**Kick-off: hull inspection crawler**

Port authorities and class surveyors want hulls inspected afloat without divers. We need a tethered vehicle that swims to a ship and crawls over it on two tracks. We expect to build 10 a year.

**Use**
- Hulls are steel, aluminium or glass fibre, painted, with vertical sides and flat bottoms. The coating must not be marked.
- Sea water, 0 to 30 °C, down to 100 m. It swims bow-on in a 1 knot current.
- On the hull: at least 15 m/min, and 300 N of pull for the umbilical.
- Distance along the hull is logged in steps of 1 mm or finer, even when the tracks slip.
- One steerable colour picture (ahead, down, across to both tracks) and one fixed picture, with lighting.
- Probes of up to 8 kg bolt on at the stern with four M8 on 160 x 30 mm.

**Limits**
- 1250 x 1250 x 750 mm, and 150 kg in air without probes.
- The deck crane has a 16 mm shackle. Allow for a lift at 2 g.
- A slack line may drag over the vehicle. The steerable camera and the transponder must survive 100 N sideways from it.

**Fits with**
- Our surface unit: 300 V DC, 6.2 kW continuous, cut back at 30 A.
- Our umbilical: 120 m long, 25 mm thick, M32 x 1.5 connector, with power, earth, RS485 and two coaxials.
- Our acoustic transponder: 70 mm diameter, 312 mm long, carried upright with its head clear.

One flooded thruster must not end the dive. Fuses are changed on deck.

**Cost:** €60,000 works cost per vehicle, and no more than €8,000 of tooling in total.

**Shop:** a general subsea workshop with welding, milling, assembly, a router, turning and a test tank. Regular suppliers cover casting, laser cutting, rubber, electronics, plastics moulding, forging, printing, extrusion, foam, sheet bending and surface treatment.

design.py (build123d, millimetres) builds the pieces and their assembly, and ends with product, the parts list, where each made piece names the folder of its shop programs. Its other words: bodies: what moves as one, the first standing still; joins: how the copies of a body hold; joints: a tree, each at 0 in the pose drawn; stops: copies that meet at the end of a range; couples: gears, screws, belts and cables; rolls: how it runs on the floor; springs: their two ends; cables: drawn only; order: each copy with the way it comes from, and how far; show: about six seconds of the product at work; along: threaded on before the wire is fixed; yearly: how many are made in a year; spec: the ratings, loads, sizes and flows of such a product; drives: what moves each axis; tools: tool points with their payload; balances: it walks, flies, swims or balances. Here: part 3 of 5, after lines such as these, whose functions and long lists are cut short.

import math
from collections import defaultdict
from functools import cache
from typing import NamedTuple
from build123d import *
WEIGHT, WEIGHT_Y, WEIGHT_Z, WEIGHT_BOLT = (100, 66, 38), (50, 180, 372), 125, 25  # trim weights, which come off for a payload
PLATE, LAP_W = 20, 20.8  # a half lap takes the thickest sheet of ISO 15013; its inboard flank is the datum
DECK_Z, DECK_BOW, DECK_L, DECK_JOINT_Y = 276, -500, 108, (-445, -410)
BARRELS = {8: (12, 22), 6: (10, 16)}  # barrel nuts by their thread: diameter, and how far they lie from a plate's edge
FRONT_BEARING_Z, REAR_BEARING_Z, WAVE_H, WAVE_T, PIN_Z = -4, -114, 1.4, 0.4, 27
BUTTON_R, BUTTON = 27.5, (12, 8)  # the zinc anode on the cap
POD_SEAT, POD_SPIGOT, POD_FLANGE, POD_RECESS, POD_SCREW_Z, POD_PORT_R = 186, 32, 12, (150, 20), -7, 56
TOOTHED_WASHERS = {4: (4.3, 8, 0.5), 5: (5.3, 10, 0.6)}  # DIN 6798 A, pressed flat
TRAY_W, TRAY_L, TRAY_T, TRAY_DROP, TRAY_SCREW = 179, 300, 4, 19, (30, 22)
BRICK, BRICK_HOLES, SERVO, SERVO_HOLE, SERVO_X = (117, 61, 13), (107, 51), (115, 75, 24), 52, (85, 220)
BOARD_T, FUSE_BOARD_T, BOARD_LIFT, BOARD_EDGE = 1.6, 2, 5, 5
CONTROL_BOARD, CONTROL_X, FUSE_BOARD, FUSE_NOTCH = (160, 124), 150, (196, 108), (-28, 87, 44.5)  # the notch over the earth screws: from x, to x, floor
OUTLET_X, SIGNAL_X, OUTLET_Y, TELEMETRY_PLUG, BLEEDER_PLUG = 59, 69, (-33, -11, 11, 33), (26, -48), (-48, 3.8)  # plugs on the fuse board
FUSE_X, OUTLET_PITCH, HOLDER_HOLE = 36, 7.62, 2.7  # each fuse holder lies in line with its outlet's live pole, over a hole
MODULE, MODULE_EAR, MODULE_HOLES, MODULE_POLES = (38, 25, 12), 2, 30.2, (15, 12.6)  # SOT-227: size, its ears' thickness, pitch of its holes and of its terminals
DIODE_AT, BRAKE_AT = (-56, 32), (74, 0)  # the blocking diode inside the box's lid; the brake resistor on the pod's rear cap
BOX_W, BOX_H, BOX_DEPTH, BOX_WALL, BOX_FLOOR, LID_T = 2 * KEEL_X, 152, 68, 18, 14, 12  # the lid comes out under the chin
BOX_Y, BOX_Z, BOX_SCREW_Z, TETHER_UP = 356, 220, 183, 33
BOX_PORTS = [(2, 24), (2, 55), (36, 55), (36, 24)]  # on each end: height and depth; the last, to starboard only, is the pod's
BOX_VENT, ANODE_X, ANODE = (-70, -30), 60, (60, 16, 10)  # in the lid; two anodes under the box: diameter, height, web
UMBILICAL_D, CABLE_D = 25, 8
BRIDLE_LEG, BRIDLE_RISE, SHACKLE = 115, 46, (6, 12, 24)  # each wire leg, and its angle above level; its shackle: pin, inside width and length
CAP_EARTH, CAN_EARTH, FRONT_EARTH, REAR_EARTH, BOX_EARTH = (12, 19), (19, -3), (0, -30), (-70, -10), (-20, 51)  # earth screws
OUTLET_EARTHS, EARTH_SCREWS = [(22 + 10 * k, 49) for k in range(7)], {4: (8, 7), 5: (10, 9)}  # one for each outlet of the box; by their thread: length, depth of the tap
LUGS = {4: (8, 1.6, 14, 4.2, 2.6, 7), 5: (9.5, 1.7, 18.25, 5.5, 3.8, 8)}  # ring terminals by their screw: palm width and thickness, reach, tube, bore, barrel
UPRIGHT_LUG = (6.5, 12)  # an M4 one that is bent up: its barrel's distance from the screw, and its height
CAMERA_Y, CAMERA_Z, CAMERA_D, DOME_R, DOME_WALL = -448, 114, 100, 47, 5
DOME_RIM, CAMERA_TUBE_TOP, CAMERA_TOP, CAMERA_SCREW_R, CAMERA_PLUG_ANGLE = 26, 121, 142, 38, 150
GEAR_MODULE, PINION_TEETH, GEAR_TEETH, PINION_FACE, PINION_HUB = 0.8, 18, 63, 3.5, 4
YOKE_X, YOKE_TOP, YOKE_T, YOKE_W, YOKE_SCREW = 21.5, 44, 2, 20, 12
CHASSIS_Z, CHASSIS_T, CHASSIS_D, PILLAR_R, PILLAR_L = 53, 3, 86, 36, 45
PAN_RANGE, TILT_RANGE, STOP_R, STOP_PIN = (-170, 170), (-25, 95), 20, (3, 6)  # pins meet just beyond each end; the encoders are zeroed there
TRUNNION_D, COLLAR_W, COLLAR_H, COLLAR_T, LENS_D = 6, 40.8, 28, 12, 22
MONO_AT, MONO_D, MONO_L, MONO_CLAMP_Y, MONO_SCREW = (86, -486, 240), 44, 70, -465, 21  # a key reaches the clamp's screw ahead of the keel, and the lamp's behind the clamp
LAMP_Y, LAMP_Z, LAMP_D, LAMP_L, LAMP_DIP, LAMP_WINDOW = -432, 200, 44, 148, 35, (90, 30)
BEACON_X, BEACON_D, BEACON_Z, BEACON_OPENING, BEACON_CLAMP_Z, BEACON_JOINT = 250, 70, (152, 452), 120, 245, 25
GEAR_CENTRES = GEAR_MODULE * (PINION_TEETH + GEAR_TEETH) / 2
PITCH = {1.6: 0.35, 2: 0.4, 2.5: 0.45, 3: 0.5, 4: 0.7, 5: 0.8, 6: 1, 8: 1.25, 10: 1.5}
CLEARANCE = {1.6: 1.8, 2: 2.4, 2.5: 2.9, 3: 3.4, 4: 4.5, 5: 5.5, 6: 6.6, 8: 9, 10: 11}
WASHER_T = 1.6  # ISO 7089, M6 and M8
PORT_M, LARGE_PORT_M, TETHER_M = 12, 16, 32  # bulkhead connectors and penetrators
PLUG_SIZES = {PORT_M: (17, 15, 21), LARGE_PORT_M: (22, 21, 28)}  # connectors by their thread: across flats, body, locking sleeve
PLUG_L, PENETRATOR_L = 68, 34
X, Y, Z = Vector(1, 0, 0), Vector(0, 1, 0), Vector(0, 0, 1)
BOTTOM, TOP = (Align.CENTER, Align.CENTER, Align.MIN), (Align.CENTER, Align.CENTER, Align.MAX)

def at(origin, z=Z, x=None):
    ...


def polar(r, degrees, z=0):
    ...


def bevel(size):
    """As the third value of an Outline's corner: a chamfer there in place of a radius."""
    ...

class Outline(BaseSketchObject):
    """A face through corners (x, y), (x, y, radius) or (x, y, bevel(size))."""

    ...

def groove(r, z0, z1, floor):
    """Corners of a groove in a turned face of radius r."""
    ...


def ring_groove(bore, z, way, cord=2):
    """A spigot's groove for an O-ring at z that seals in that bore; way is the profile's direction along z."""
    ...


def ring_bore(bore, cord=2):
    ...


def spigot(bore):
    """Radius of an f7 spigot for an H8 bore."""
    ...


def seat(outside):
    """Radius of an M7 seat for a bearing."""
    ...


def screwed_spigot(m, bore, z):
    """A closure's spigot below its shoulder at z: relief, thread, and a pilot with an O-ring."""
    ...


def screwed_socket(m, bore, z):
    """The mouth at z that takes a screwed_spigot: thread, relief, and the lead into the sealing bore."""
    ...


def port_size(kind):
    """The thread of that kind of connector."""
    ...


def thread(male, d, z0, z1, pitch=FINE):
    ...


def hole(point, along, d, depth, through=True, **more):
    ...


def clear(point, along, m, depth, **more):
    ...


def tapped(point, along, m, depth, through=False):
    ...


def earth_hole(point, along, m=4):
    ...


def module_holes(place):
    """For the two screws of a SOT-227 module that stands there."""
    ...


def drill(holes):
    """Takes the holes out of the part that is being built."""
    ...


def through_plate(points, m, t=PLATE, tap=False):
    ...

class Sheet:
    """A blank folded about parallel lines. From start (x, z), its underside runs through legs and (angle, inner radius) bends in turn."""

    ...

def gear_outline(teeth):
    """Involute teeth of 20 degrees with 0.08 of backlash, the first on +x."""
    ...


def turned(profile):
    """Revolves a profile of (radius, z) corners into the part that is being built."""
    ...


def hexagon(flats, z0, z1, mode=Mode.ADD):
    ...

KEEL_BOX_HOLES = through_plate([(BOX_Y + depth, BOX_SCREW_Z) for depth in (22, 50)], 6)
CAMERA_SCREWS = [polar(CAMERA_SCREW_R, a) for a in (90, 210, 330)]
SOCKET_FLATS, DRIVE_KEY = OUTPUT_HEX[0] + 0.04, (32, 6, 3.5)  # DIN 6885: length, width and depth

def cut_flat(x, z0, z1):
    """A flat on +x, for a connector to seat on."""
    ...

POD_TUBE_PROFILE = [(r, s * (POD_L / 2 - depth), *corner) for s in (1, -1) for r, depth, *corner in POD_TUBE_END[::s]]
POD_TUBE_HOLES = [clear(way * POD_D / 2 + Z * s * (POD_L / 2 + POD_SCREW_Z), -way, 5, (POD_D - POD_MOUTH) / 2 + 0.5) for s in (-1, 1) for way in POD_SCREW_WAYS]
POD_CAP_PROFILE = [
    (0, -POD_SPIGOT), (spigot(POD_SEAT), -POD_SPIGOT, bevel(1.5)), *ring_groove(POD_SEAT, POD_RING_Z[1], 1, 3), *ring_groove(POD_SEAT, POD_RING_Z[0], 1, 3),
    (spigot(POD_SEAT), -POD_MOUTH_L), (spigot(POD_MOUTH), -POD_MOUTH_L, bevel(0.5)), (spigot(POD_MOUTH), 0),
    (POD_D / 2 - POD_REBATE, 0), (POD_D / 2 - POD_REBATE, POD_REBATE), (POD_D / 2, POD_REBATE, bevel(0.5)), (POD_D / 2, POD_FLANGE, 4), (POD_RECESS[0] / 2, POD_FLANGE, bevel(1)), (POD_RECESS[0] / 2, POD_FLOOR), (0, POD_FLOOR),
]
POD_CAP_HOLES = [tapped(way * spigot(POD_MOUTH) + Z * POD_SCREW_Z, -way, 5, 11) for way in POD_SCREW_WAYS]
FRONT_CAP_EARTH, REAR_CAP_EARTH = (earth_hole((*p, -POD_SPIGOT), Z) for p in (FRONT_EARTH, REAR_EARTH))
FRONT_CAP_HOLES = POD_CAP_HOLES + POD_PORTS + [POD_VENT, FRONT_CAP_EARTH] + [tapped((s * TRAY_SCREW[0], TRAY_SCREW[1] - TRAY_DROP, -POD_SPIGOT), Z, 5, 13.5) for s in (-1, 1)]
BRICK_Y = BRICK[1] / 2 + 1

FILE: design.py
BRICK_SCREWS = [Vector(s * BRICK_HOLES[0] / 2, t * BRICK_HOLES[1] / 2) for s in (-1, 1) for t in (-1, 1)]
BRAKE_PLACE = at((*BRAKE_AT, -POD_SPIGOT), -Z, Y)
REAR_CAP_HOLES = POD_CAP_HOLES + [tapped(p + Vector(0, s * BRICK_Y, -POD_SPIGOT), Z, 3, 8) for s in (-1, 1) for p in BRICK_SCREWS] + [REAR_CAP_EARTH, *module_holes(BRAKE_PLACE)]


@cache
def make_pod_tube():
    with BuildPart() as tube:
        turned(POD_TUBE_PROFILE)
        drill(POD_TUBE_HOLES)
    return tube.part


@cache
def make_front_pod_cap():
    with BuildPart() as cap:
        turned(POD_CAP_PROFILE)
        drill(FRONT_CAP_HOLES)
    return cap.part


@cache
def make_rear_pod_cap():
    with BuildPart() as cap:
        turned(POD_CAP_PROFILE)
        drill(REAR_CAP_HOLES)
    return cap.part


def board_screws(size):
    return [Vector(s * (size[0] / 2 - BOARD_EDGE), t * (size[1] / 2 - BOARD_EDGE)) for s in (-1, 1) for t in (-1, 1)]


TRAY_LIP = TRAY_SCREW[1] + 12
TRAY = Sheet(TRAY_T, (0, TRAY_LIP), -90, TRAY_LIP - 2 * TRAY_T, (90, TRAY_T), TRAY_L - 2 * TRAY_T)
TRAY_HOLES = through_plate([(CONTROL_X + p.X, p.Y) for p in board_screws(CONTROL_BOARD)], 3, TRAY_T, tap=True) + through_plate([(x + s * SERVO_HOLE, 0) for x in SERVO_X for s in (-1, 1)], 4, TRAY_T, tap=True)


def tray_flat():
    neck, shoulder = TRAY_SCREW[0] + 12, TRAY.legs[1][0] + 22
    with BuildSketch() as flat:
        half = [(0, neck, 5), (shoulder, neck, 8), (shoulder, TRAY_W / 2, 8), (TRAY.length, TRAY_W / 2, 8)]
        Outline(half + [(x, -y, r) for x, y, r in reversed(half)])
        with Locations(*[(TRAY_LIP - TRAY_SCREW[1], s * TRAY_SCREW[0]) for s in (-1, 1)]):
            Circle(CLEARANCE[5] / 2, mode=Mode.SUBTRACT)
    return flat.sketch


@cache
def make_tray():
    with BuildPart() as tray:
        add(TRAY.fold(tray_flat()))
        drill(TRAY_HOLES)
    return tray.part


def board_flat(size):
    with BuildSketch() as flat:
        RectangleRounded(*size, 3)
        with Locations(*board_screws(size)):
            Circle(1.6, mode=Mode.SUBTRACT)
    return flat.sketch


@cache
def make_control_board():
    with BuildPart() as board:
        extrude(board_flat(CONTROL_BOARD), BOARD_T)
    return board.part


@cache
def make_fuse_board():
    with BuildPart() as board:
        with BuildSketch():
            add(board_flat(FUSE_BOARD))
            left, right, floor = FUSE_NOTCH
            Outline([(left, FUSE_BOARD[1]), (left, floor, 3), (right, floor, 3), (right, FUSE_BOARD[1])], Mode.SUBTRACT)
            with Locations(*[(s * FUSE_X, y + OUTLET_PITCH / 2) for s, ports in BOX_PORT_HOLES.items() for y in OUTLET_Y[:len(ports)]]):
                Circle(HOLDER_HOLE / 2, mode=Mode.SUBTRACT)
        extrude(amount=FUSE_BOARD_T)
    return board.part


@cache
def make_converter():
    with BuildPart() as brick:
        Box(*BRICK, align=BOTTOM)
        with Locations((0, 0, BRICK[2])):
            with GridLocations(BRICK[0] - 10, 22, 2, 2):  # terminals
                Cylinder(1.5, 6, align=BOTTOM)
            with Locations(*BRICK_SCREWS):
                Hole(CLEARANCE[3] / 2)
    return brick.part


@cache
def make_power_module():
    """SOT-227, with an insulated base and four screw terminals."""
    with BuildPart() as module:
        with BuildSketch():
            RectangleRounded(*MODULE[:2], 4)
        extrude(amount=MODULE[2] - 2)
        with Locations(*[(s * (MODULE_HOLES / 2 + 5), 0, MODULE_EAR) for s in (-1, 1)]):  # room for the screws' heads
            Box(18.4, 8.4, MODULE[2], align=BOTTOM, mode=Mode.SUBTRACT)
        with Locations((0, 0, MODULE[2] - 2)), GridLocations(*MODULE_POLES, 2, 2):
            Cylinder(3.5, 4, align=BOTTOM)
        with GridLocations(MODULE_HOLES, 0, 2, 1):
            Hole(CLEARANCE[4] / 2)
    return module.part


@cache
def make_track_driver():
    with BuildPart() as driver:
        Box(*SERVO[:2], 3, align=BOTTOM)
        Box(2 * SERVO_HOLE - 12, SERVO[1] - 18, SERVO[2], align=BOTTOM)
        with Locations((0, SERVO[1] / 2 - 5, 3), (0, 5 - SERVO[1] / 2, 3)):  # terminal strips
            Box(60, 8, 11, align=BOTTOM)
        with GridLocations(2 * SERVO_HOLE, 0, 2, 1):
            Hole(CLEARANCE[4] / 2)
    return driver.part


# ---------------------------------------------------------------- junction box; z runs aft from its back

BOX_ROOM, BOX_ROOM_R = (BOX_W - 2 * BOX_WALL, BOX_H - 2 * BOX_WALL), 16
LID_RING = 4.6  # the lid's O-ring, of 3 mm cord, runs so far outside the room
LID_GROOVE, BOX_CORNER = (4.2, 2.3), 10
LID_SCREWS = [(x, s * (BOX_H / 2 - 6)) for x in (-102, -34, 34, 102) for s in (-1, 1)] + [(s * (BOX_W / 2 - 6), y) for s in (-1, 1) for y in (-23, 23)]
BOX_CONNECTORS = {-1: ["Bulkhead"] * 3, 1: ["Bulkhead"] * 3 + ["Link"]}
BOX_PORT_HOLES = {s: [tapped((s * BOX_W / 2, *p), -X * s, port_size(kind), BOX_WALL + 0.5, True) for p, kind in zip(BOX_PORTS, kinds)] for s, kinds in BOX_CONNECTORS.items()}
BOX_ANODES = [tapped((s * ANODE_X, -BOX_H / 2, BOX_DEPTH / 2), Y, 6, 12) for s in (-1, 1)]
BOX_FLOOR_EARTH, OUTLET_EARTH_HOLES = earth_hole((*BOX_EARTH, BOX_FLOOR), -Z, 5), [earth_hole((*p, BOX_FLOOR), -Z) for p in OUTLET_EARTHS]
BOX_HOLES = [
    *[tapped((*p, BOX_DEPTH), -Z, 5, 9.5) for p in LID_SCREWS], *[tapped(p + Z * BOX_FLOOR, -Z, 3, 6.5) for p in board_screws(FUSE_BOARD)], *BOX_PORT_HOLES[-1], *BOX_PORT_HOLES[1],
    *[tapped((s * BOX_W / 2, BOX_SCREW_Z - BOX_Z, h.at.X - BOX_Y), -X * s, 6, 11.5) for s in (-1, 1) for h in KEEL_BOX_HOLES], *BOX_ANODES, BOX_FLOOR_EARTH, *OUTLET_EARTH_HOLES,
]
LID_FIXINGS = through_plate(LID_SCREWS, 5, LID_T)
LID_VENT, TETHER_PORT = tapped((*BOX_VENT, LID_T), -Z, PORT_M, LID_T, True), tapped((0, TETHER_UP, LID_T), -Z, TETHER_M, LID_T, True)
DIODE_PLACE = at((*DIODE_AT, 0), -Z, X)
LID_HOLES = [*LID_FIXINGS, LID_VENT, TETHER_PORT, *module_holes(DIODE_PLACE)]


def round_the_room(offset):
    with BuildSketch() as face:
        RectangleRounded(BOX_ROOM[0] + 2 * offset, BOX_ROOM[1] + 2 * offset, BOX_ROOM_R + offset)
    return face.sketch


@cache
def make_junction_box():
    with BuildPart() as box:
        with BuildSketch():
            RectangleRounded(BOX_W, BOX_H, BOX_CORNER)
        extrude(amount=BOX_DEPTH)
        with BuildSketch(Plane.XY.offset(BOX_DEPTH)):
            add(round_the_room(0))
        extrude(amount=BOX_FLOOR - BOX_DEPTH, mode=Mode.SUBTRACT)
        with BuildSketch(Plane.XY.offset(BOX_DEPTH)):
            add(round_the_room(LID_RING + LID_GROOVE[0] / 2))
            add(round_the_room(LID_RING - LID_GROOVE[0] / 2), mode=Mode.SUBTRACT)
        extrude(amount=-LID_GROOVE[1], mode=Mode.SUBTRACT)
        drill(BOX_HOLES)
    return box.part


@cache
def make_box_lid():
    with BuildPart() as lid:
        with BuildSketch():
            RectangleRounded(BOX_W - 1, BOX_H, BOX_CORNER)
        extrude(amount=LID_T)
        drill(LID_HOLES)
    return lid.part


@cache
def make_lid_ring():
    path = round_the_room(LID_RING).wire()
    with BuildPart() as ring:
        with BuildSketch(Plane(path @ 0, z_dir=path % 0)):
            Circle(1.5)
        sweep(path=path)
    return ring.part


# ---------------------------------------------------------------- colour camera

CAMERA_THREAD, CAMERA_BORE, DOME_BORE, DOME_FLANGE = 94, 90, 2 * (DOME_R - DOME_WALL), (98, 5)
CAMERA_PLUG_Z, DOME_RING_Z, CAMERA_CAP_FACE = (CAMERA_TUBE_TOP + CAMERA_TOP) / 2, DOME_RIM - 5.5, CAMERA_TUBE_TOP - 20
PILLARS = [polar(PILLAR_R, a) for a in (90, 210, 330)]
CAMERA_CAP_PROFILE = [
    (0, CAMERA_TOP), (CAMERA_D / 2, CAMERA_TOP, bevel(0.5)), (CAMERA_D / 2, CAMERA_TUBE_TOP, bevel(0.3)), *screwed_spigot(CAMERA_THREAD, CAMERA_BORE, CAMERA_TUBE_TOP),
    (28, CAMERA_CAP_FACE, bevel(0.5)), (28, CAMERA_TOP - 4), (0, CAMERA_TOP - 4),
]
CAMERA_CAP_THREAD = thread(True, CAMERA_THREAD, CAMERA_TUBE_TOP - 10, CAMERA_TUBE_TOP - 3)
CAMERA_PORT = tapped((CAMERA_D / 2 - 1.5, 0, CAMERA_PLUG_Z), -X, PORT_M, 22, True)
CAP_TURN = Rot(0, 0, -CAMERA_PLUG_ANGLE)  # the cap is drawn with its connector on +x
CAMERA_CAP_HOLES = [CAMERA_PORT, *[tapped((CAP_TURN * Pos(p)).position + Z * CAMERA_TOP, -Z, 6, 13.5) for p in CAMERA_SCREWS], *[tapped((CAP_TURN * Pos(p)).position + Z * CAMERA_CAP_FACE, Z, 3, 7) for p in PILLARS]]
CAMERA_TUBE_PROFILE = [
    (CAMERA_D / 2, CAMERA_TUBE_TOP, bevel(0.3)), *screwed_socket(CAMERA_THREAD, CAMERA_BORE, CAMERA_TUBE_TOP), (CAMERA_BORE / 2, DOME_RIM + 14), (38.5, DOME_RIM + 7.5), (38.5, DOME_RIM - 10),
    (spigot(DOME_BORE), DOME_RIM - 10, bevel(0.8)), *ring_groove(DOME_BORE, DOME_RING_Z, 1), (spigot(DOME_BORE), DOME_RIM), (CAMERA_D / 2, DOME_RIM, bevel(1)), *groove(CAMERA_D / 2, DOME_RIM + 8, DOME_RIM + 11, CAMERA_D / 2 - 1.2),
]
CAMERA_TUBE_THREADS = [thread(False, CAMERA_THREAD, CAMERA_TUBE_TOP, CAMERA_TUBE_TOP - 10), thread(True, CAMERA_D, DOME_RIM, DOME_RIM + 8)]
BEZEL_LIP = DOME_RIM - DOME_FLANGE[1]
BEZEL_PROFILE = [(DOME_R + 0.3, BEZEL_LIP - 3), (CAMERA_D / 2 + 3, BEZEL_LIP - 3, 2), (CAMERA_D / 2 + 3, DOME_RIM + 9, bevel(0.8)), (CAMERA_D / 2, DOME_RIM + 9), (CAMERA_D / 2, DOME_RIM - 1), (CAMERA_D / 2 + 0.2, DOME_RIM - 1), (CAMERA_D / 2 + 0.2, BEZEL_LIP), (DOME_R + 0.3, BEZEL_LIP)]
BEZEL_THREAD = thread(False, CAMERA_D, DOME_RIM + 9, DOME_RIM - 1)
CAMERA_SPACER_T = DECK_Z - CAMERA_Z - CAMERA_TOP
CAMERA_SPACER_HOLES = through_plate([(p.X, p.Y) for p in CAMERA_SCREWS], 6, CAMERA_SPACER_T)
CHASSIS_TOP, PAN_BEARING_Z = CHASSIS_Z + CHASSIS_T, CHASSIS_Z + 2
CHASSIS_PROFILE = [(10.8, CHASSIS_Z), (CHASSIS_D / 2, CHASSIS_Z), (CHASSIS_D / 2, CHASSIS_TOP), (15, CHASSIS_TOP), (15, PAN_BEARING_Z + 10), (seat(24), PAN_BEARING_Z + 10, bevel(0.3)), (seat(24), PAN_BEARING_Z), (10.8, PAN_BEARING_Z)]  # two bearings 6802
PAN_MOTOR_HOLES = [clear((GEAR_CENTRES, s * 4.5, CHASSIS_Z), Z, 1.6, CHASSIS_T, bore=(3.4, 1.4)) for s in (-1, 1)]
CHASSIS_STOP = hole((0, STOP_R, CHASSIS_Z), Z, STOP_PIN[0], CHASSIS_T, reamed=True)
CHASSIS_HOLES = PAN_MOTOR_HOLES + [CHASSIS_STOP, hole((GEAR_CENTRES, 0, CHASSIS_Z), Z, 4.2, CHASSIS_T)] + [clear(p + Z * CHASSIS_Z, Z, 3, CHASSIS_T) for p in PILLARS]
GEAR_R, PINION_R, PAN_FACE = GEAR_MODULE * (GEAR_TEETH + 2) / 2, GEAR_MODULE * (PINION_TEETH + 2) / 2, 5.5

SPINDLE_PROFILE = [
    (4, YOKE_TOP, bevel(0.5)), (GEAR_R, YOKE_TOP), (GEAR_R, YOKE_TOP + PAN_FACE), (8.6, YOKE_TOP + PAN_FACE), (8.6, PAN_BEARING_Z), (7.5, PAN_BEARING_Z),
    *groove(7.5, PAN_BEARING_Z + 10, PAN_BEARING_Z + 11.1, 7.15), (7.5, PAN_BEARING_Z + 13, bevel(0.4)), (4, PAN_BEARING_Z + 13, bevel(0.5)),  # circlip DIN 471, 15
]
SPINDLE_HOLES = [tapped((s * YOKE_SCREW, 0, YOKE_TOP), Z, 2.5, PAN_FACE, True) for s in (-1, 1)]
SPINDLE_STOP = hole((0, -STOP_R, YOKE_TOP), Z, STOP_PIN[0], PAN_FACE, reamed=True)
PINION_PROFILE = [(1.5, 0), (PINION_R, 0), (PINION_R, PINION_FACE), (5, PINION_FACE), (5, PINION_FACE + PINION_HUB, bevel(0.3)), (1.5, PINION_FACE + PINION_HUB)]
PINION_HOLES = [tapped((0, 5, PINION_FACE + PINION_HUB / 2), -Y, 2, 4, True)]
TILT_GEAR_X = (YOKE_X + YOKE_T + 1.1, YOKE_X + YOKE_T + 4.6)
TRUNNION_END, COLLAR_SCREW_X = LENS_D / 2 + 0.3, LENS_D / 2 + 3.5
TILT_GEAR_PROFILE = [(0, TRUNNION_END), (TRUNNION_D / 2 - 0.015, TRUNNION_END, bevel(0.4)), (TRUNNION_D / 2 - 0.015, TILT_GEAR_X[0]), (GEAR_R, TILT_GEAR_X[0]), (GEAR_R, TILT_GEAR_X[1]), (0, TILT_GEAR_X[1])]
YOKE_SHADOW = math.degrees(math.asin((YOKE_W + STOP_PIN[0]) / 2 / STOP_R)) + 1.5  # from the yoke's leg to a pin that is 1.5 degrees short of it
TILT_STOPS = [hole(polar(STOP_R, s * YOKE_SHADOW - end, TILT_GEAR_X[1]), -Z, STOP_PIN[0], TILT_GEAR_X[1] - TILT_GEAR_X[0], reamed=True) for s, end in zip((1, -1), TILT_RANGE)]
TRUNNION_FLAT = (TRUNNION_D / 2 - 0.5, COLLAR_SCREW_X + 2.5)
COLLAR_HOLES = [
    *[hole((s * COLLAR_W / 2, 0, 0), -X * s, TRUNNION_D, COLLAR_W / 2 - LENS_D / 2 + 1, reamed=True) for s in (-1, 1)],
    tapped((COLLAR_SCREW_X, 0, COLLAR_T / 2), -Z, 3, COLLAR_T / 2 - 2, True), tapped((0, -COLLAR_H / 2, 0), Y, 3, (COLLAR_H - LENS_D) / 2 + 0.5, True),
]
YOKE_SIDE, YOKE_DROP = YOKE_X + YOKE_T, YOKE_W / 2 - 1
YOKE = Sheet(YOKE_T, (YOKE_SIDE, -YOKE_DROP), 90, YOKE_DROP + YOKE_TOP - 2 * YOKE_T, (90, YOKE_T), 2 * (YOKE_X - YOKE_T), (90, YOKE_T), YOKE_DROP + YOKE_TOP - 2 * YOKE_T)
TILT_MOTOR_HOLES = [clear((YOKE_SIDE, s * 4.5, GEAR_CENTRES), -X, 1.6, YOKE_T) for s in (-1, 1)]
YOKE_HOLES = TILT_MOTOR_HOLES + [hole((YOKE_SIDE, 0, GEAR_CENTRES), -X, 4.2, YOKE_T)] + [hole((s * YOKE_SIDE, 0, 0), -X * s, 8, YOKE_T, reamed=True) for s in (-1, 1)]


@cache
def make_camera_spacer():
    with BuildPart() as spacer:
        Cylinder(CAMERA_D / 2, CAMERA_SPACER_T, align=BOTTOM)
        drill(CAMERA_SPACER_HOLES)
    return spacer.part


@cache
def make_camera_cap():
    with BuildPart() as cap:
        turned(CAMERA_CAP_PROFILE)
        cut_flat(CAMERA_PORT.at.X, CAMERA_TUBE_TOP, CAMERA_TOP)
        drill(CAMERA_CAP_HOLES)
    return cap.part


@cache
def make_camera_tube():
    with BuildPart() as tube:
        turned(CAMERA_TUBE_PROFILE)
    return tube.part


@cache
def make_dome_bezel():
    with BuildPart() as bezel:
        turned(BEZEL_PROFILE)
    return bezel.part


@cache
def make_dome():
    inner = DOME_R - DOME_WALL
    with BuildPart() as dome:
        turned([(0, -DOME_R), (DOME_R, -DOME_R, DOME_R), (DOME_R, BEZEL_LIP), (DOME_FLANGE[0] / 2, BEZEL_LIP), (DOME_FLANGE[0] / 2, DOME_RIM), (inner, DOME_RIM, bevel(0.6)), (inner, -inner, inner), (0, -inner)])
    return dome.part


@cache
def make_camera_chassis():
    with BuildPart() as chassis:
        turned(CHASSIS_PROFILE)
        drill(CHASSIS_HOLES)
    return chassis.part


def cut_gear(teeth, z0, z1):
    with BuildSketch(Plane.XY.offset(z0)) as spaces:
        Circle(GEAR_MODULE * (teeth + 4) / 2)
        add(gear_outline(teeth), mode=Mode.SUBTRACT)
    extrude(spaces.sketch, z1 - z0, mode=Mode.SUBTRACT)


@cache
def make_pan_spindle():
    with BuildPart() as spindle:
        turned(SPINDLE_PROFILE)
        cut_gear(GEAR_TEETH, YOKE_TOP, YOKE_TOP + PAN_FACE)
        drill([*SPINDLE_HOLES, SPINDLE_STOP])
    return spindle.part


@cache
def make_pinion():
    with BuildPart() as pinion:
        turned(PINION_PROFILE)
        cut_gear(PINION_TEETH, 0, PINION_FACE)
        drill(PINION_HOLES)
    return pinion.part


@cache
def make_tilt_gear():
    with BuildPart() as gear:
        turned(TILT_GEAR_PROFILE)
        cut_gear(GEAR_TEETH, *TILT_GEAR_X)
        with Locations((0, TRUNNION_FLAT[0], TRUNNION_FLAT[1])):
            Box(TRUNNION_D, 1, TRUNNION_FLAT[1], align=(Align.CENTER, Align.MIN, Align.MAX), mode=Mode.SUBTRACT)
        drill(TILT_STOPS)
    return gear.part


def yoke_flat():
    with BuildSketch() as flat:
        with Locations((YOKE.length / 2, 0)):
            RectangleRounded(YOKE.length, YOKE_W, YOKE_DROP)
            Circle(4, mode=Mode.SUBTRACT)
            with GridLocations(2 * YOKE_SCREW, 0, 2, 1):
                Circle(CLEARANCE[2.5] / 2, mode=Mode.SUBTRACT)
    return flat.sketch


@cache
def make_yoke():
    with BuildPart() as yoke:
        add(YOKE.fold(yoke_flat()))
        drill(YOKE_HOLES)
    return yoke.part


@cache
def make_lens_collar():
    with BuildPart() as collar:
        with BuildSketch():
            RectangleRounded(COLLAR_W, COLLAR_H, 5)
            Circle(LENS_D / 2, mode=Mode.SUBTRACT)
        extrude(amount=COLLAR_T / 2, both=True)
        drill(COLLAR_HOLES)
    return collar.part


@cache
def make_zoom_camera():
    with BuildPart() as camera:
        turned([(0, -COLLAR_T / 2), (LENS_D / 2 - 0.02, -COLLAR_T / 2), (LENS_D / 2 - 0.02, 22, bevel(0.5)), (8.5, 22), (7.5, 20), (0, 21)])
        with Locations((0, 0, -COLLAR_T / 2)):
            Box(26, 26, 14, align=TOP)
    return camera.part


GEAR_MOTOR_HOLES = [hole((s * 4.5, 0, 0), -Z, 1.6, 1.5, pitch=PITCH[1.6]) for s in (-1, 1)]


@cache
def make_gear_motor():
    """N20 with encoder; its face lies on z = 0."""
    with BuildPart() as motor:
        Box(12, 10, 9, align=TOP)
        with BuildSketch(Plane.XY.offset(-9)):
            Circle(6)
            Rectangle(13, 10, mode=Mode.INTERSECT)
        extrude(amount=-17)
        with Locations((0, 0, -26)):
            Box(12, 10, 1, align=TOP)
            Cylinder(3.8, 6, align=TOP)
        Cylinder(2, 0.8, align=BOTTOM)
        Cylinder(1.53, 9, mode=Mode.SUBTRACT)
        with GridLocations(9, 0, 2, 1):
            Cylinder(0.8, 5, mode=Mode.SUBTRACT)
    return motor.part


@cache
def make_gear_motor_shaft():
    with BuildPart() as shaft:
        turned([(0, -4.45), (1.495, -4.45), (1.495, 10), (0, 10)])
        with Locations((0, 1, 1)):
            Box(3, 1, 9, align=(Align.CENTER, Align.MIN, Align.MIN), mode=Mode.SUBTRACT)
    return shaft.part


# ---------------------------------------------------------------- monochrome camera; z runs forward from the housing's face

MONO_BORE, MONO_FLOOR, MONO_GLASS, MONO_RING = 30, -50, (40, 6), 33
MONO_GROOVE = (MONO_RING - 0.6, MONO_RING + 5, 1.5)  # inside, outside, depth
MONO_PROFILE = [(0, -MONO_L), (MONO_D / 2, -MONO_L, 2), *groove(MONO_D / 2, -11, -8, MONO_D / 2 - 1.2), (MONO_D / 2, 0, bevel(1)), (MONO_BORE / 2, 0, bevel(0.3)), (MONO_BORE / 2, MONO_FLOOR), (0, MONO_FLOOR)]
MONO_PORT = tapped((0, 0, -MONO_L), Z, PORT_M, MONO_L + MONO_FLOOR, True)
MONO_THREAD, MONO_BEZEL_THREAD = thread(True, MONO_D, 0, -8), thread(False, MONO_D, -8, 1)
MONO_BEZEL_PROFILE = [(MONO_D / 2, -8), (MONO_D / 2 + 3, -8, bevel(0.5)), (MONO_D / 2 + 3, MONO_GLASS[1] + 3, 2), (17, MONO_GLASS[1] + 3, bevel(1)), (17, MONO_GLASS[1]), (MONO_GLASS[0] / 2 + 0.2, MONO_GLASS[1]), (MONO_GLASS[0] / 2 + 0.2, 4), (MONO_D / 2 + 0.2, 4), (MONO_D / 2 + 0.2, 1), (MONO_D / 2, 1)]


@cache
def make_mono_housing():
    with BuildPart() as housing:
        turned(MONO_PROFILE)
        with BuildSketch():  # the port's O-ring
            Circle(MONO_GROOVE[1] / 2)
            Circle(MONO_GROOVE[0] / 2, mode=Mode.SUBTRACT)
        extrude(amount=-MONO_GROOVE[2], mode=Mode.SUBTRACT)
        drill([MONO_PORT])
    return housing.part


@cache
def make_mono_bezel():
    with BuildPart() as bezel:
        turned(MONO_BEZEL_PROFILE)
    return bezel.part


@cache
def make_mono_port():
    with BuildPart() as port:
        Cylinder(MONO_GLASS[0] / 2, MONO_GLASS[1], align=BOTTOM)
    return port.part


@cache
def make_mono_camera():
    with BuildPart() as camera:
        turned([(0, MONO_FLOOR), (MONO_BORE / 2 - 0.05, MONO_FLOOR), (MONO_BORE / 2 - 0.05, -5), (6, -5), (6, 0), (4.5, 0), (4.5, -1), (0, -0.5)])
        with Locations((0, 0, -5)), PolarLocations(11, 10):  # the ring of LEDs
            Cylinder(2, 4, align=BOTTOM)
    return camera.part


# ---------------------------------------------------------------- lamps; z runs outboard, and the window looks along +x

LAMP_SEAT, LAMP_GLASS, LAMP_END, LAMP_RING_Z, LAMP_SCREW_Z = 40, (36, 30), (6, 20, 32), 26, 13
LAMP_PILOT = LAMP_GLASS[1] / 2 - 0.075  # in the glass's H8 bore this leaves a gap of 0.08 to 0.1, and squeezes the O-rings by 16%
GLASS_LEAD = (0.8, 2.5)  # each mouth of the glass is ground to a cone that takes the O-ring in: flare, length
LAMP_END_PROFILE = [
    (0, 0), (LAMP_D / 2, 0, bevel(1)), (LAMP_D / 2, LAMP_END[0]), (spigot(LAMP_SEAT), LAMP_END[0]), (spigot(LAMP_SEAT), LAMP_END[1], bevel(0.5)),
    (LAMP_PILOT, LAMP_END[1]), *groove(LAMP_PILOT, LAMP_RING_Z - 2.1, LAMP_RING_Z + 2.1, ring_bore(LAMP_GLASS[1], 3) / 2), (LAMP_PILOT, LAMP_END[2], bevel(0.8)), (0, LAMP_END[2]),
]
LAMP_END_HOLES = [tapped((0, s * spigot(LAMP_SEAT), LAMP_SCREW_Z), -Y * s, 3, 7) for s in (-1, 1)]
LAMP_BASE_HOLES = LAMP_END_HOLES + [tapped((0, 0, 0), Z, 8, 17)]
HOLDER_D, HOLDER_IN = 17, 10
LAMP_HEAD_PROFILE = LAMP_END_PROFILE[:-1] + [(HOLDER_D / 2, LAMP_END[2], bevel(0.4)), (HOLDER_D / 2, LAMP_END[2] - HOLDER_IN), (0, LAMP_END[2] - HOLDER_IN)]
LAMP_HEAD_HOLES = LAMP_END_HOLES + [tapped((0, 0, 0), Z, PORT_M, LAMP_END[2] - HOLDER_IN, True)]
SHADE_PROFILE = [(LAMP_SEAT / 2, LAMP_END[0], bevel(0.3)), (LAMP_D / 2, LAMP_END[0]), (LAMP_D / 2, LAMP_L - LAMP_END[0]), (LAMP_SEAT / 2, LAMP_L - LAMP_END[0], bevel(0.3))]
SHADE_HOLES = [clear((0, s * LAMP_D / 2, z), -Y * s, 3, 2.5) for s in (-1, 1) for z in (LAMP_SCREW_Z, LAMP_L - LAMP_SCREW_Z)]


@cache
def make_lamp_base():
    with BuildPart() as base:
        turned(LAMP_END_PROFILE)
        drill(LAMP_BASE_HOLES)
    return base.part


@cache
def make_lamp_head():
    with BuildPart() as head:
        turned(LAMP_HEAD_PROFILE)
        drill(LAMP_HEAD_HOLES)
    return head.part


def lamp_window():
    with BuildSketch(Plane((0, 0, LAMP_L / 2), x_dir=Z, z_dir=X)) as window:
        RectangleRounded(*LAMP_WINDOW, 8)
    return window.sketch


@cache
def make_lamp_shade():
    with BuildPart() as shade:
        turned(SHADE_PROFILE)
        extrude(lamp_window(), LAMP_D, mode=Mode.SUBTRACT)
        drill(SHADE_HOLES)
    return shade.part


@cache
def make_lamp_glass():
    with BuildPart() as glass:
        mouth = [(LAMP_GLASS[0] / 2, 0), (LAMP_GLASS[1] / 2 + GLASS_LEAD[0], 0), (LAMP_GLASS[1] / 2, GLASS_LEAD[1])]
        turned([(r, LAMP_L / 2 + s * (LAMP_L / 2 - LAMP_END[1] - 0.5 - depth)) for s in (1, -1) for r, depth in mouth[::s]])
    return glass.part


@cache
def make_bulb_holder():
    """G6.35 socket."""
    with BuildPart() as holder:
        Cylinder(HOLDER_D / 2 - 0.05, 16, align=BOTTOM)
        with Locations((0, 0, 16)), GridLocations(6.35, 0, 2, 1):
            Cylinder(0.5, 8, align=TOP, mode=Mode.SUBTRACT)
    return holder.part


@cache
def make_bulb():
    with BuildPart() as bulb:
        Box(11, 4, 10, align=BOTTOM)
        turned([(0, 9), (6.5, 9, 3), (6.5, 40, 5), (1, 40), (0, 43)])
        with GridLocations(6.35, 0, 2, 1):
            Cylinder(0.5, 7.5, align=TOP)
    return bulb.part


# ---------------------------------------------------------------- other bought parts; a screw's origin is where its head bears


def shank(d, length):
    return [(d / 2, 0), (d / 2, -length, bevel(min(0.12 * d, 0.6))), (0, -length)]


@cache
def make_button_screw(m, length):
    """ISO 7380."""
    head, high, key = {2.5: (4.7, 1.3, 1.5), 3: (5.7, 1.65, 2), 4: (7.6, 2.2, 2.5), 5: (9.5, 2.75, 3), 6: (10.5, 3.3, 4), 8: (14, 4.4, 5)}[m]
    with BuildPart() as screw:
        turned([(0, high), (0.33 * head, high, 0.35 * head), (head / 2, 0.2 * high), (head / 2, 0), *shank(m, length)])
        hexagon(key, 0.3 * high, high, Mode.SUBTRACT)
    return screw.part


@cache
def make_socket_screw(m, length):
    """ISO 4762."""
    head, key = {1.6: (3, 1.5), 3: (5.5, 2.5), 4: (7, 3), 5: (8.5, 4), 6: (10, 5), 10: (16, 8)}[m]
    with BuildPart() as screw:
        turned([(0, m), (head / 2, m, bevel(0.1 * m)), (head / 2, 0), *shank(m, length)])
        hexagon(key, 0.45 * m, m, Mode.SUBTRACT)
    return screw.part


@cache
def make_set_screw(m, length):
    """ISO 4026."""
    with BuildPart() as screw:
        turned([(0, 0), *shank(m, length)])
        hexagon(m / 2 - 0.1, -0.4 * length, 0, Mode.SUBTRACT)
    return screw.part


@cache
def make_tapping_screw(d, length):
    with BuildPart() as screw:
        turned([(0, 0.8 * d), (0.95 * d, 0.8 * d, 0.45 * d), (0.95 * d, 0), (d / 2, 0), (d / 2, 0.8 * d - length), (0.5, -length), (0, -length)])
        with Locations((0, 0, 0.8 * d)), PolarLocations(0, 2, angular_range=180):
            Box(d, 0.2 * d, 0.45 * d, align=TOP, mode=Mode.SUBTRACT)
    return screw.part


@cache
def make_lock_nut(m):
    """ISO 7040."""
    flats, body, high = {6: (10, 5.2, 7), 8: (13, 6.8, 9.2), 10: (16, 8.4, 11.4)}[m]
    with BuildPart() as nut:
        hexagon(flats, 0, body)
        turned([(0, body), (0.47 * flats, body), (0.47 * flats, high, 0.9), (0, high)])
        Cylinder(m / 2, 2 * high, mode=Mode.SUBTRACT)
    return nut.part


@cache
def make_insert():
    """Heat-set, M5 x 9.5."""
    with BuildPart() as insert:
        turned([(2.5, 0), (3, 0), (3, -9.5), (2.5, -9.5)])
    return insert.part


@cache
def make_nut():
    """ISO 4032, M4."""
    with BuildPart() as nut:
        hexagon(7, 0, 3.2)
        Cylinder(2, 7, mode=Mode.SUBTRACT)
    return nut.part


@cache
def make_sleeve(bore, outside, length):
    """A washer or a spacer."""
    with BuildPart() as sleeve:
        turned([(bore / 2, 0), (outside / 2, 0), (outside / 2, length), (bore / 2, length)])
    return sleeve.part


BEARINGS = {6000: (10, 14.8, 26, 8), 6001: (12, 17.1, 28, 8), 6004: (20, 27, 42, 12), 6802: (15, 17.9, 24, 5)}  # bore, inner ring, outside, width


def raceway(r, width):
    return [(r, 0.3 * width), (r - 0.7, 0.35 * width), (r - 0.7, 0.65 * width), (r, 0.7 * width)]


@cache
def make_inner_ring(number):
    bore, ring, _, width = BEARINGS[number]
    with BuildPart() as inner:
        turned([(bore / 2, 0), (ring / 2, 0), *raceway(ring / 2, width), (ring / 2, width), (bore / 2, width)])
    return inner.part


@cache
def make_outer_ring(number):
    _, ring, outside, width = BEARINGS[number]
    inner, lip = ring / 2 + 0.05, outside / 2 - 0.2 * (outside - ring)
    with BuildPart() as outer:
        turned([(inner, 0.3), (lip, 0.3), (lip, 0), (outside / 2, 0, bevel(0.3)), (outside / 2, width, bevel(0.3)), (lip, width), (lip, width - 0.3), (inner, width - 0.3), *raceway(inner, width)[::-1]])
    return outer.part


@cache
def make_barrel_nut(m):
    d = BARRELS[m][0]
    with BuildPart() as nut:
        turned([(0, 0), (d / 2, 0, bevel(0.5)), (d / 2, -PLATE, bevel(0.5)), (0, -PLATE)])
        with Locations(at((0, 0, -PLATE / 2), X)):
            Cylinder(m / 2, 2 * d, mode=Mode.SUBTRACT)
        Box(2 * d, 1.5, 3, mode=Mode.SUBTRACT)
    return nut.part


@cache
def make_seal_sleeve(shaft, outside, length):
    """Its outer end leads the lips on at 20 degrees."""
    with BuildPart() as sleeve:
        turned([(shaft / 2 + 0.02, 0), (outside / 2, 0), (outside / 2, length - 2.5), (outside / 2 - 0.9, length), (shaft / 2 + 0.02, length)])
    return sleeve.part


@cache
def make_o_ring(bore, cord):
    with BuildPart() as ring:
        Torus((bore + cord) / 2, cord / 2)
    return ring.part


@cache
def make_shaft_seal(d, outside, w=7):
    """The open side, with the lip's spring, faces the sea at +z; the case is sold 0.12 over its bore."""
    r, h = d / 2, (outside + 0.12 - d) / 2
    case = [(0.93, 0), (1, 0.1), (1, 0.9), (0.93, 1), (0.76, 1), (0.72, 0.95), (0.72, 0.28)]
    lip = [(0.3, 0.28), (0.25, 0.42), (0.36, 0.6), (0.36, 0.88), (0.3, 0.95), (0.23, 0.95), (0, 0.72), (0.205, 0.28), (0.22, 0)]
    with BuildPart() as seal:
        turned([(r + a * h, b * w) for a, b in case] + [(r + a * w, b * w) for a, b in lip])
    return seal.part


@cache
def make_flanged_bush(bore, outside, length, flange, t):
    with BuildPart() as bush:
        turned([(bore / 2 + 0.02, t), (flange / 2, t), (flange / 2, 0), (outside / 2, 0), (outside / 2, t - length, bevel(0.4)), (bore / 2 + 0.02, t - length)])
    return bush.part


@cache
def make_pin(d, length):
    with BuildPart() as pin:
        turned([(0, 0), (d / 2, 0, bevel(0.4)), (d / 2, length, bevel(0.4)), (0, length)])
    return pin.part


@cache
def make_key():
    with BuildPart() as key:
        with BuildSketch():
            SlotOverall(*DRIVE_KEY[:2])
        extrude(amount=DRIVE_KEY[1])
    return key.part


@cache
def make_bore_circlip(floor, back, t):
    """DIN 472, by its groove's diameter, its width opposite the gap and its thickness."""
    with BuildPart() as ring:
        with BuildSketch():
            Circle(floor / 2)
            with Locations((0, -0.2 * back)):
                Circle(floor / 2 - 0.8 * back, mode=Mode.SUBTRACT)
            with PolarLocations(floor / 2 - 0.75 * back, 2, 252, 36, endpoint=True):  # lugs for the pliers
                Circle(0.68 * back)
                Circle(0.3 * back, mode=Mode.SUBTRACT)
            Rectangle(0.16 * floor, floor, align=(Align.CENTER, Align.MAX), mode=Mode.SUBTRACT)
        extrude(amount=t)
    return ring.part


@cache
def make_shaft_circlip(floor, back, t):
    """DIN 471, by its groove's diameter, its width opposite the gap and its thickness."""
    with BuildPart() as ring:
        with BuildSketch():
            with Locations((0, 0.2 * back)):
                Circle(floor / 2 + 0.8 * back)
            with PolarLocations(floor / 2 + 0.84 * back, 2, 248, 44, endpoint=True):  # lugs for the pliers
                Circle(0.82 * back)
                Circle(0.4 * back, mode=Mode.SUBTRACT)
            Circle(floor / 2, mode=Mode.SUBTRACT)
            Rectangle(1.5 * back, floor, align=(Align.CENTER, Align.MAX), mode=Mode.SUBTRACT)
        extrude(amount=t)
    return ring.part


@cache
def make_wave_washer():
    """For a bearing 6001, at its working height."""
    wave = (WAVE_H - WAVE_T) / 2
    crest = lambda d: Edge.make_spline([polar(d / 2, a, wave * (1 + math.cos(math.radians(3 * a)))) for a in range(0, 360, 10)], periodic=True)
    with BuildPart() as washer:
        extrude(Face.make_surface_from_curves(crest(23), crest(27.6)), WAVE_T, dir=Z)
    return washer.part


@cache
def make_earth_lug(m):
    """The wire leaves along +x."""
    palm, t, reach, tube, bore, barrel = LUGS[m]
    with BuildPart() as lug:
        with BuildSketch():
            Circle(palm / 2)
            Rectangle(reach - barrel + 1, palm, align=(Align.MIN, Align.CENTER))
            Circle(m / 2 + 0.15, mode=Mode.SUBTRACT)
        extrude(amount=t)
        with Locations(at((reach, 0, tube / 2 + 0.05), -X)):
            Cylinder(tube / 2, barrel, align=BOTTOM)
            Cylinder(bore / 2, barrel - 1, align=BOTTOM, mode=Mode.SUBTRACT)
    return lug.part


@cache
def make_upright_lug():
    """The wire leaves along +z."""
    (palm, t, _, tube, bore, barrel), (out, high) = LUGS[4], UPRIGHT_LUG
    with BuildPart() as lug:
        with BuildSketch():
            Circle(palm / 2)
            Rectangle(out + t / 2, tube, align=(Align.MIN, Align.CENTER))
            Circle(2.15, mode=Mode.SUBTRACT)
        extrude(amount=t)
        with Locations((out, 0, 0)):
            Box(t, tube, high - barrel, align=BOTTOM)
        with Locations((out, 0, high)):
            Cylinder(tube / 2, barrel, align=TOP)
            Cylinder(bore / 2, barrel - 1, align=TOP, mode=Mode.SUBTRACT)
    return lug.part


@cache
def make_pillar():
    with BuildPart() as pillar:
        hexagon(5.5, 0, PILLAR_L)
        turned([(0, 0), *shank(3, 6)])
        drill([tapped((0, 0, PILLAR_L), -Z, 3, 8)])
    return pillar.part


@cache
def make_eye_bolt():
    with BuildPart() as bolt:
        turned([(0, 6), (2.3, 6), (10, 2.7), (10, 0), *shank(8, 35)])
        with Locations(at((0, 0, 18), Y)):
            Torus(14, 4)
    return bolt.part


SHACKLE_OUT = SHACKLE[1] / 2 + SHACKLE[0]


@cache
def make_shackle():
    """Its pin lies on z, and its bow reaches along +x."""
    d, width, length = SHACKLE
    half = (width + d) / 2
    with BuildPart() as bow:
        with BuildLine(Plane.XZ) as path:
            Line((0, -half), (length + d - half, -half))
            ThreePointArc((length + d - half, -half), (length + d, 0), (length + d - half, half))
            Line((length + d - half, half), (0, half))
        with BuildSketch(Plane((0, 0, -half), z_dir=X)):
            Circle(d / 2 - 0.1)
        sweep(path=path.wire())
        with Locations((0, 0, -half), (0, 0, half)):
            Cylinder(d, d)
        Hole(d / 2)
    return bow.part


@cache
def make_shackle_pin():
    with BuildPart() as pin:
        with Locations((0, 0, SHACKLE_OUT)):
            Cylinder(SHACKLE[0] / 2, 2 * SHACKLE_OUT, align=TOP)
            Cylinder(4.5, 2, align=BOTTOM)
            Box(9, 3, 10, align=BOTTOM)
        with Locations(at((0, 0, SHACKLE_OUT + 6.5), Y)):  # for the wire that locks it
            Hole(1)
    return pin.part


@cache
def make_bulkhead_connector(m):
    flats, body, _ = PLUG_SIZES[m]
    with BuildPart() as socket:
        hexagon(flats, 0, 7)
        turned([(0, 24), (body / 2, 24), (body / 2, 7), (m / 2, 7), *shank(m, 9)])
    return socket.part


@cache
def make_locking_sleeve(m):
    _, body, outside = PLUG_SIZES[m]
    with BuildPart() as sleeve:
        turned([(body / 2, 8), (outside / 2, 8, bevel(0.5)), (outside / 2, 46, bevel(1)), (body / 2, 46)])
        with Locations((0, 0, 46)), PolarLocations(outside / 2, 12):  # grip
            Box(1.4, 2, 18, align=TOP, mode=Mode.SUBTRACT)
    return sleeve.part


@cache
def make_cable_plug(m):
    body = PLUG_SIZES[m][1]
    with BuildPart() as plug:
        turned([(0, 24), (body / 2, 24), (body / 2, 52), (CABLE_D / 2 + 1, PLUG_L), (0, PLUG_L)])
    return plug.part


@cache
def make_vent_plug():
    """DIN 908."""
    with BuildPart() as plug:
        turned([(0, 3), (8.5, 3, bevel(0.3)), (8.5, 0), *shank(PORT_M, 12)])
        hexagon(6, -4, 3, Mode.SUBTRACT)
    return plug.part


@cache
def make_penetrator():
    with BuildPart() as gland:
        turned([(0, PENETRATOR_L), (CABLE_D / 2 + 1, PENETRATOR_L), (9, 14), (9, 0), *shank(PORT_M, 6)])
    return gland.part


TETHER_RELIEF_L = 112


@cache
def make_tether_socket():
    with BuildPart() as socket:
        hexagon(41, 0, 12)
        turned([(0, 36), (17, 36, bevel(1)), (17, 12), (TETHER_M / 2, 12), *shank(TETHER_M, LID_T)])
    return socket.part


@cache
def make_tether_relief():
    with BuildPart() as relief:
        turned([(0, TETHER_RELIEF_L), (UMBILICAL_D / 2 + 2, TETHER_RELIEF_L), (22, 60), (22, 13, bevel(1)), (17, 13), (17, 36), (0, 36)])
    return relief.part


@cache
def make_depth_sensor():
    with BuildPart() as sensor:
        hexagon(19, 0, 8)
        turned([(0, 12), (2, 12), (2, 16), (8, 16, bevel(1)), (8, 8), (PORT_M / 2, 8), *shank(PORT_M, 14)])
    return sensor.part


@cache
def make_trim_weight():
    with BuildPart() as weight:
        with BuildSketch():
            RectangleRounded(*WEIGHT[:2], 6)
            with GridLocations(2 * WEIGHT_BOLT, 0, 2, 1):
                Circle(CLEARANCE[8] / 2, mode=Mode.SUBTRACT)
        extrude(amount=WEIGHT[2])
    return weight.part


@cache
def make_anode():
    with BuildPart() as anode:
        d, high, web = ANODE
        turned([(3.3, 0), (d / 2, 0), (d / 2 - 3, high, 4), (8, high), (8, web), (3.3, web)])
    return anode.part


@cache
def make_button_anode():
    with BuildPart() as anode:
        turned([(0, BUTTON[1]), (BUTTON[0] / 2, BUTTON[1], 2), (BUTTON[0] / 2, 0), *shank(4, 4.5)])
    return anode.part


@cache
def make_transponder():
    length = BEACON_Z[1] - BEACON_Z[0]
    with BuildPart() as beacon:
        turned([(0, 0), (BEACON_D / 2, 0, 4), (BEACON_D / 2, length - 28, bevel(2)), (24, length - 28), (24, length + 12, 20), (0, length + 12)])
    return beacon.part


# ---------------------------------------------------------------- where each copy lies, and the order in which it goes in

PLACES, BODIES = defaultdict(list), defaultdict(list, vehicle=[])
JOINS, JOINTS, STOPS, SPRINGS, COUPLES, DRIVES, CABLES = [], [], [], [], [], [], []
SCREWS = {}  # name: what is bought


def xyz(v):
    return [round(c, 4) + 0 for c in Vector(v)]


def connector_pieces(kind):
    return ("Bulkhead connector", "Locking sleeve", "Cable plug") if kind == "Bulkhead" else (f"{kind} connector", f"{kind} locking sleeve", f"{kind} plug")


class Unit:
    """Pieces that go together aside, in coordinates of their own."""

    def __init__(self, name, place=Location(), body="vehicle"):
        self.name, self.place, self.body, self.steps = name, place, body, []

    def point(self, p):
        return xyz((self.place * Pos(p)).position)

    def way(self, v):
        return xyz((self.place * Pos(v)).position - self.place.position)

    def part(self, name, place=Location(), body=None):
        """A unit within this one."""
        return Unit(f"{self.name} {name}", self.place * place, body or self.body)

    def copy(self, piece, place=Location(), body=None):
        PLACES[piece].append(self.place * place)
        name = f"{piece}-{len(PLACES[piece])}"
        BODIES[body or self.body].append(name)
        return name

    def step(self, copies, way, travel):
        self.steps.append({"put": copies, "from": self.way(way), "travel": travel})

    def put(self, piece, place=Location(), way=Z, travel=30, body=None, **joins):
        """One copy in a step of its own; press=other, glue=other and so on join it."""
        name = self.copy(piece, place, body)
        self.step([name], way, travel)
        JOINS.extend([name, other, how] for how, other in joins.items())
        return name

    def take(self, unit, way, travel):
        self.steps.append({"group": unit.name, "steps": unit.steps})
        self.step(["@" + unit.name], way, travel)

    def fit(self, piece, places, travel, body=None):
        """Copies that each come in along their own z."""
        ways = defaultdict(list)
        for place in places:
            ways[tuple(xyz((place * Pos(Z)).position - place.position))].append(self.copy(piece, place, body))
        for way, copies in ways.items():
            self.step(copies, way, travel)
        return sum(ways.values(), [])

    def washers(self, m, seats, travel=15):
        """For what bears on plastic; gives the seats on top of them."""
        self.fit(f"Washer M{m}", seats, travel)
        return [place * Pos(0, 0, WASHER_T) for place in seats]

    def bolt(self, m, length, seats, kind="Button"):
        """Screws with washers."""
        return self.screw(m, length, self.washers(m, seats), kind)

    def screw(self, m, length, seats, kind="Button", body=None):
        name = f"{kind} screw {'' if kind == 'Tapping' else 'M'}{m}x{length}"
        SCREWS[name] = {"Button": "ISO7380", "Socket": "ISO4762", "Set": "ISO4026", "Tapping": "TAPPING"}[kind] + " " + name.split()[-1]
        return self.fit(name, seats, length + 10, body)

    def plate(self, piece, place, joints, m=8):
        """A plate with its barrel nuts."""
        unit = self.part(f"{piece.lower()} {len(PLACES[piece]) + 1}", place)
        unit.put(piece)
        unit.fit({8: "Barrel nut", 6: "Barrel nut M6"}[m], [at(Vector(u, v, PLATE) + way * BARRELS[m][1], Z, way) for (u, v), way in joints], 25)
        return unit

    def block(self, piece, place, holes):
        """A foam block with its inserts."""
        unit = self.part(f"{piece.lower()} {len(PLACES[piece]) + 1}", place)
        foam = unit.put(piece)
        JOINS.extend([insert, foam, "glue"] for insert in unit.fit("Block insert", [h.seat() for h in holes], 45))
        return unit

    def barrel_joints(self, place, joints, grip=PLATE, length=50):
        self.bolt(8, length, [place * at(Vector(u, v, PLATE / 2) - way * grip, -way) for (u, v), way in joints])

    def nuts(self, m, seats):
        """Lock nuts on washers."""
        self.fit(f"Lock nut M{m}", self.washers(m, seats), 15)

    def ring(self, bore, z, way, travel, cord=2):
        """The O-ring of a spigot that seals in that bore."""
        self.put(f"O-ring {ring_bore(bore, cord)}x{cord}", Pos(0, 0, z), way, travel)

    def bearing(self, number, z, way, travel, turns, housing=None, shaft=None):
        rings = [self.copy(f"Bearing {number} inner", Pos(0, 0, z), turns), self.copy(f"Bearing {number} outer", Pos(0, 0, z), "vehicle")]
        self.step(rings, way, travel)
        JOINS.extend([ring, other, "press"] for ring, other in zip(rings, (shaft, housing)) if other)
        return rings

    def connector(self, kind, port):
        """A bulkhead connector with its plug; gives the place of the port's mouth."""
        self.step([self.copy(piece, port.seat()) for piece in connector_pieces(kind)], -port.along, 20)
        return self.place * port.seat()

    def toothed_washers(self, m, seats):
        """Gives the seats on top of them."""
        self.fit({4: "Toothed washer M4", 5: "Toothed washer"}[m], seats, 15)
        return [place * Pos(0, 0, TOOTHED_WASHERS[m][2]) for place in seats]

    def earth(self, h, way, *through, upright=False):
        """A lug that points that way, locked on a screw of its own, and the earth core that comes to it through those points."""
        place, (_, t, reach, tube, bore, _) = at(h.at, -h.along, way), LUGS[h.d]
        self.fit("Upright earth lug" if upright else f"Earth lug M{h.d}", [place], 10)
        self.screw(h.d, EARTH_SCREWS[h.d][0], self.toothed_washers(h.d, [place * Pos(0, 0, t)]))
        mouth = (UPRIGHT_LUG[0], 0, UPRIGHT_LUG[1]) if upright else (reach, 0, tube / 2 + 0.05)
        self.cable(bore - 0.2, "#9ac43a plastic", *through, ((place * Pos(mouth)).position, h.along if upright else -way))

    def module(self, piece, place):
        """A SOT-227 module, screwed down on thermal paste."""
        self.fit(piece, [place], 20)
        self.screw(4, 8, [h.seat(MODULE_EAR) for h in module_holes(place)])

    def hinge(self, name, point, axis, on="vehicle", **more):
        JOINTS.append({"name": name, "type": "hinge", "on": on, "moves": name, "at": self.point(point), "axis": self.way(axis), **more})

    def cable(self, d, finish, *through):
        """Through (point, way) or (point, way, body)."""
        CABLES.append({"d": d, "finish": finish, "through": [[p[2] if len(p) > 2 else "vehicle", self.point(p[0]), self.way(Vector(p[1]).normalized())] for p in through]})


def along(x):
    """A plate that runs fore and aft, from x to port."""
    return at((x, 0, 0), X, Y)


def across(y, side=1):
    """A plate that runs athwart about y; its own x points to that side."""
    return at((0, y + side * PLATE / 2, 0), -Y * side, X * side)


def outboard(side, x):
    """The plate whose inner face lies x from the middle."""
    return along(x if side > 0 else -x - PLATE)


def seats(place, holes, lift=0):
    return [place * h.seat(lift) for h in holes]


def on_face(side, x, holes):
    """Seats on the face x from the middle, for screws that point inboard (x > 0) or outboard (x < 0)."""
    return [at((side * abs(x), h.at.X, h.at.Y), X * side * math.copysign(1, x)) for h in holes]


def end(mouth, length=PLUG_L, way=1):
    """Where a cable leaves (way 1) or enters (way -1) a plug, and its direction there."""
    tip = (mouth * Pos(0, 0, length)).position
    return tip, (tip - mouth.position) * way


SIDES = {1: "port", -1: "starboard"}
WIRE, THIN_WIRE, PIN_L = 3, 2, 9  # leads inside the housings; a connector's pins end PIN_L behind its seat
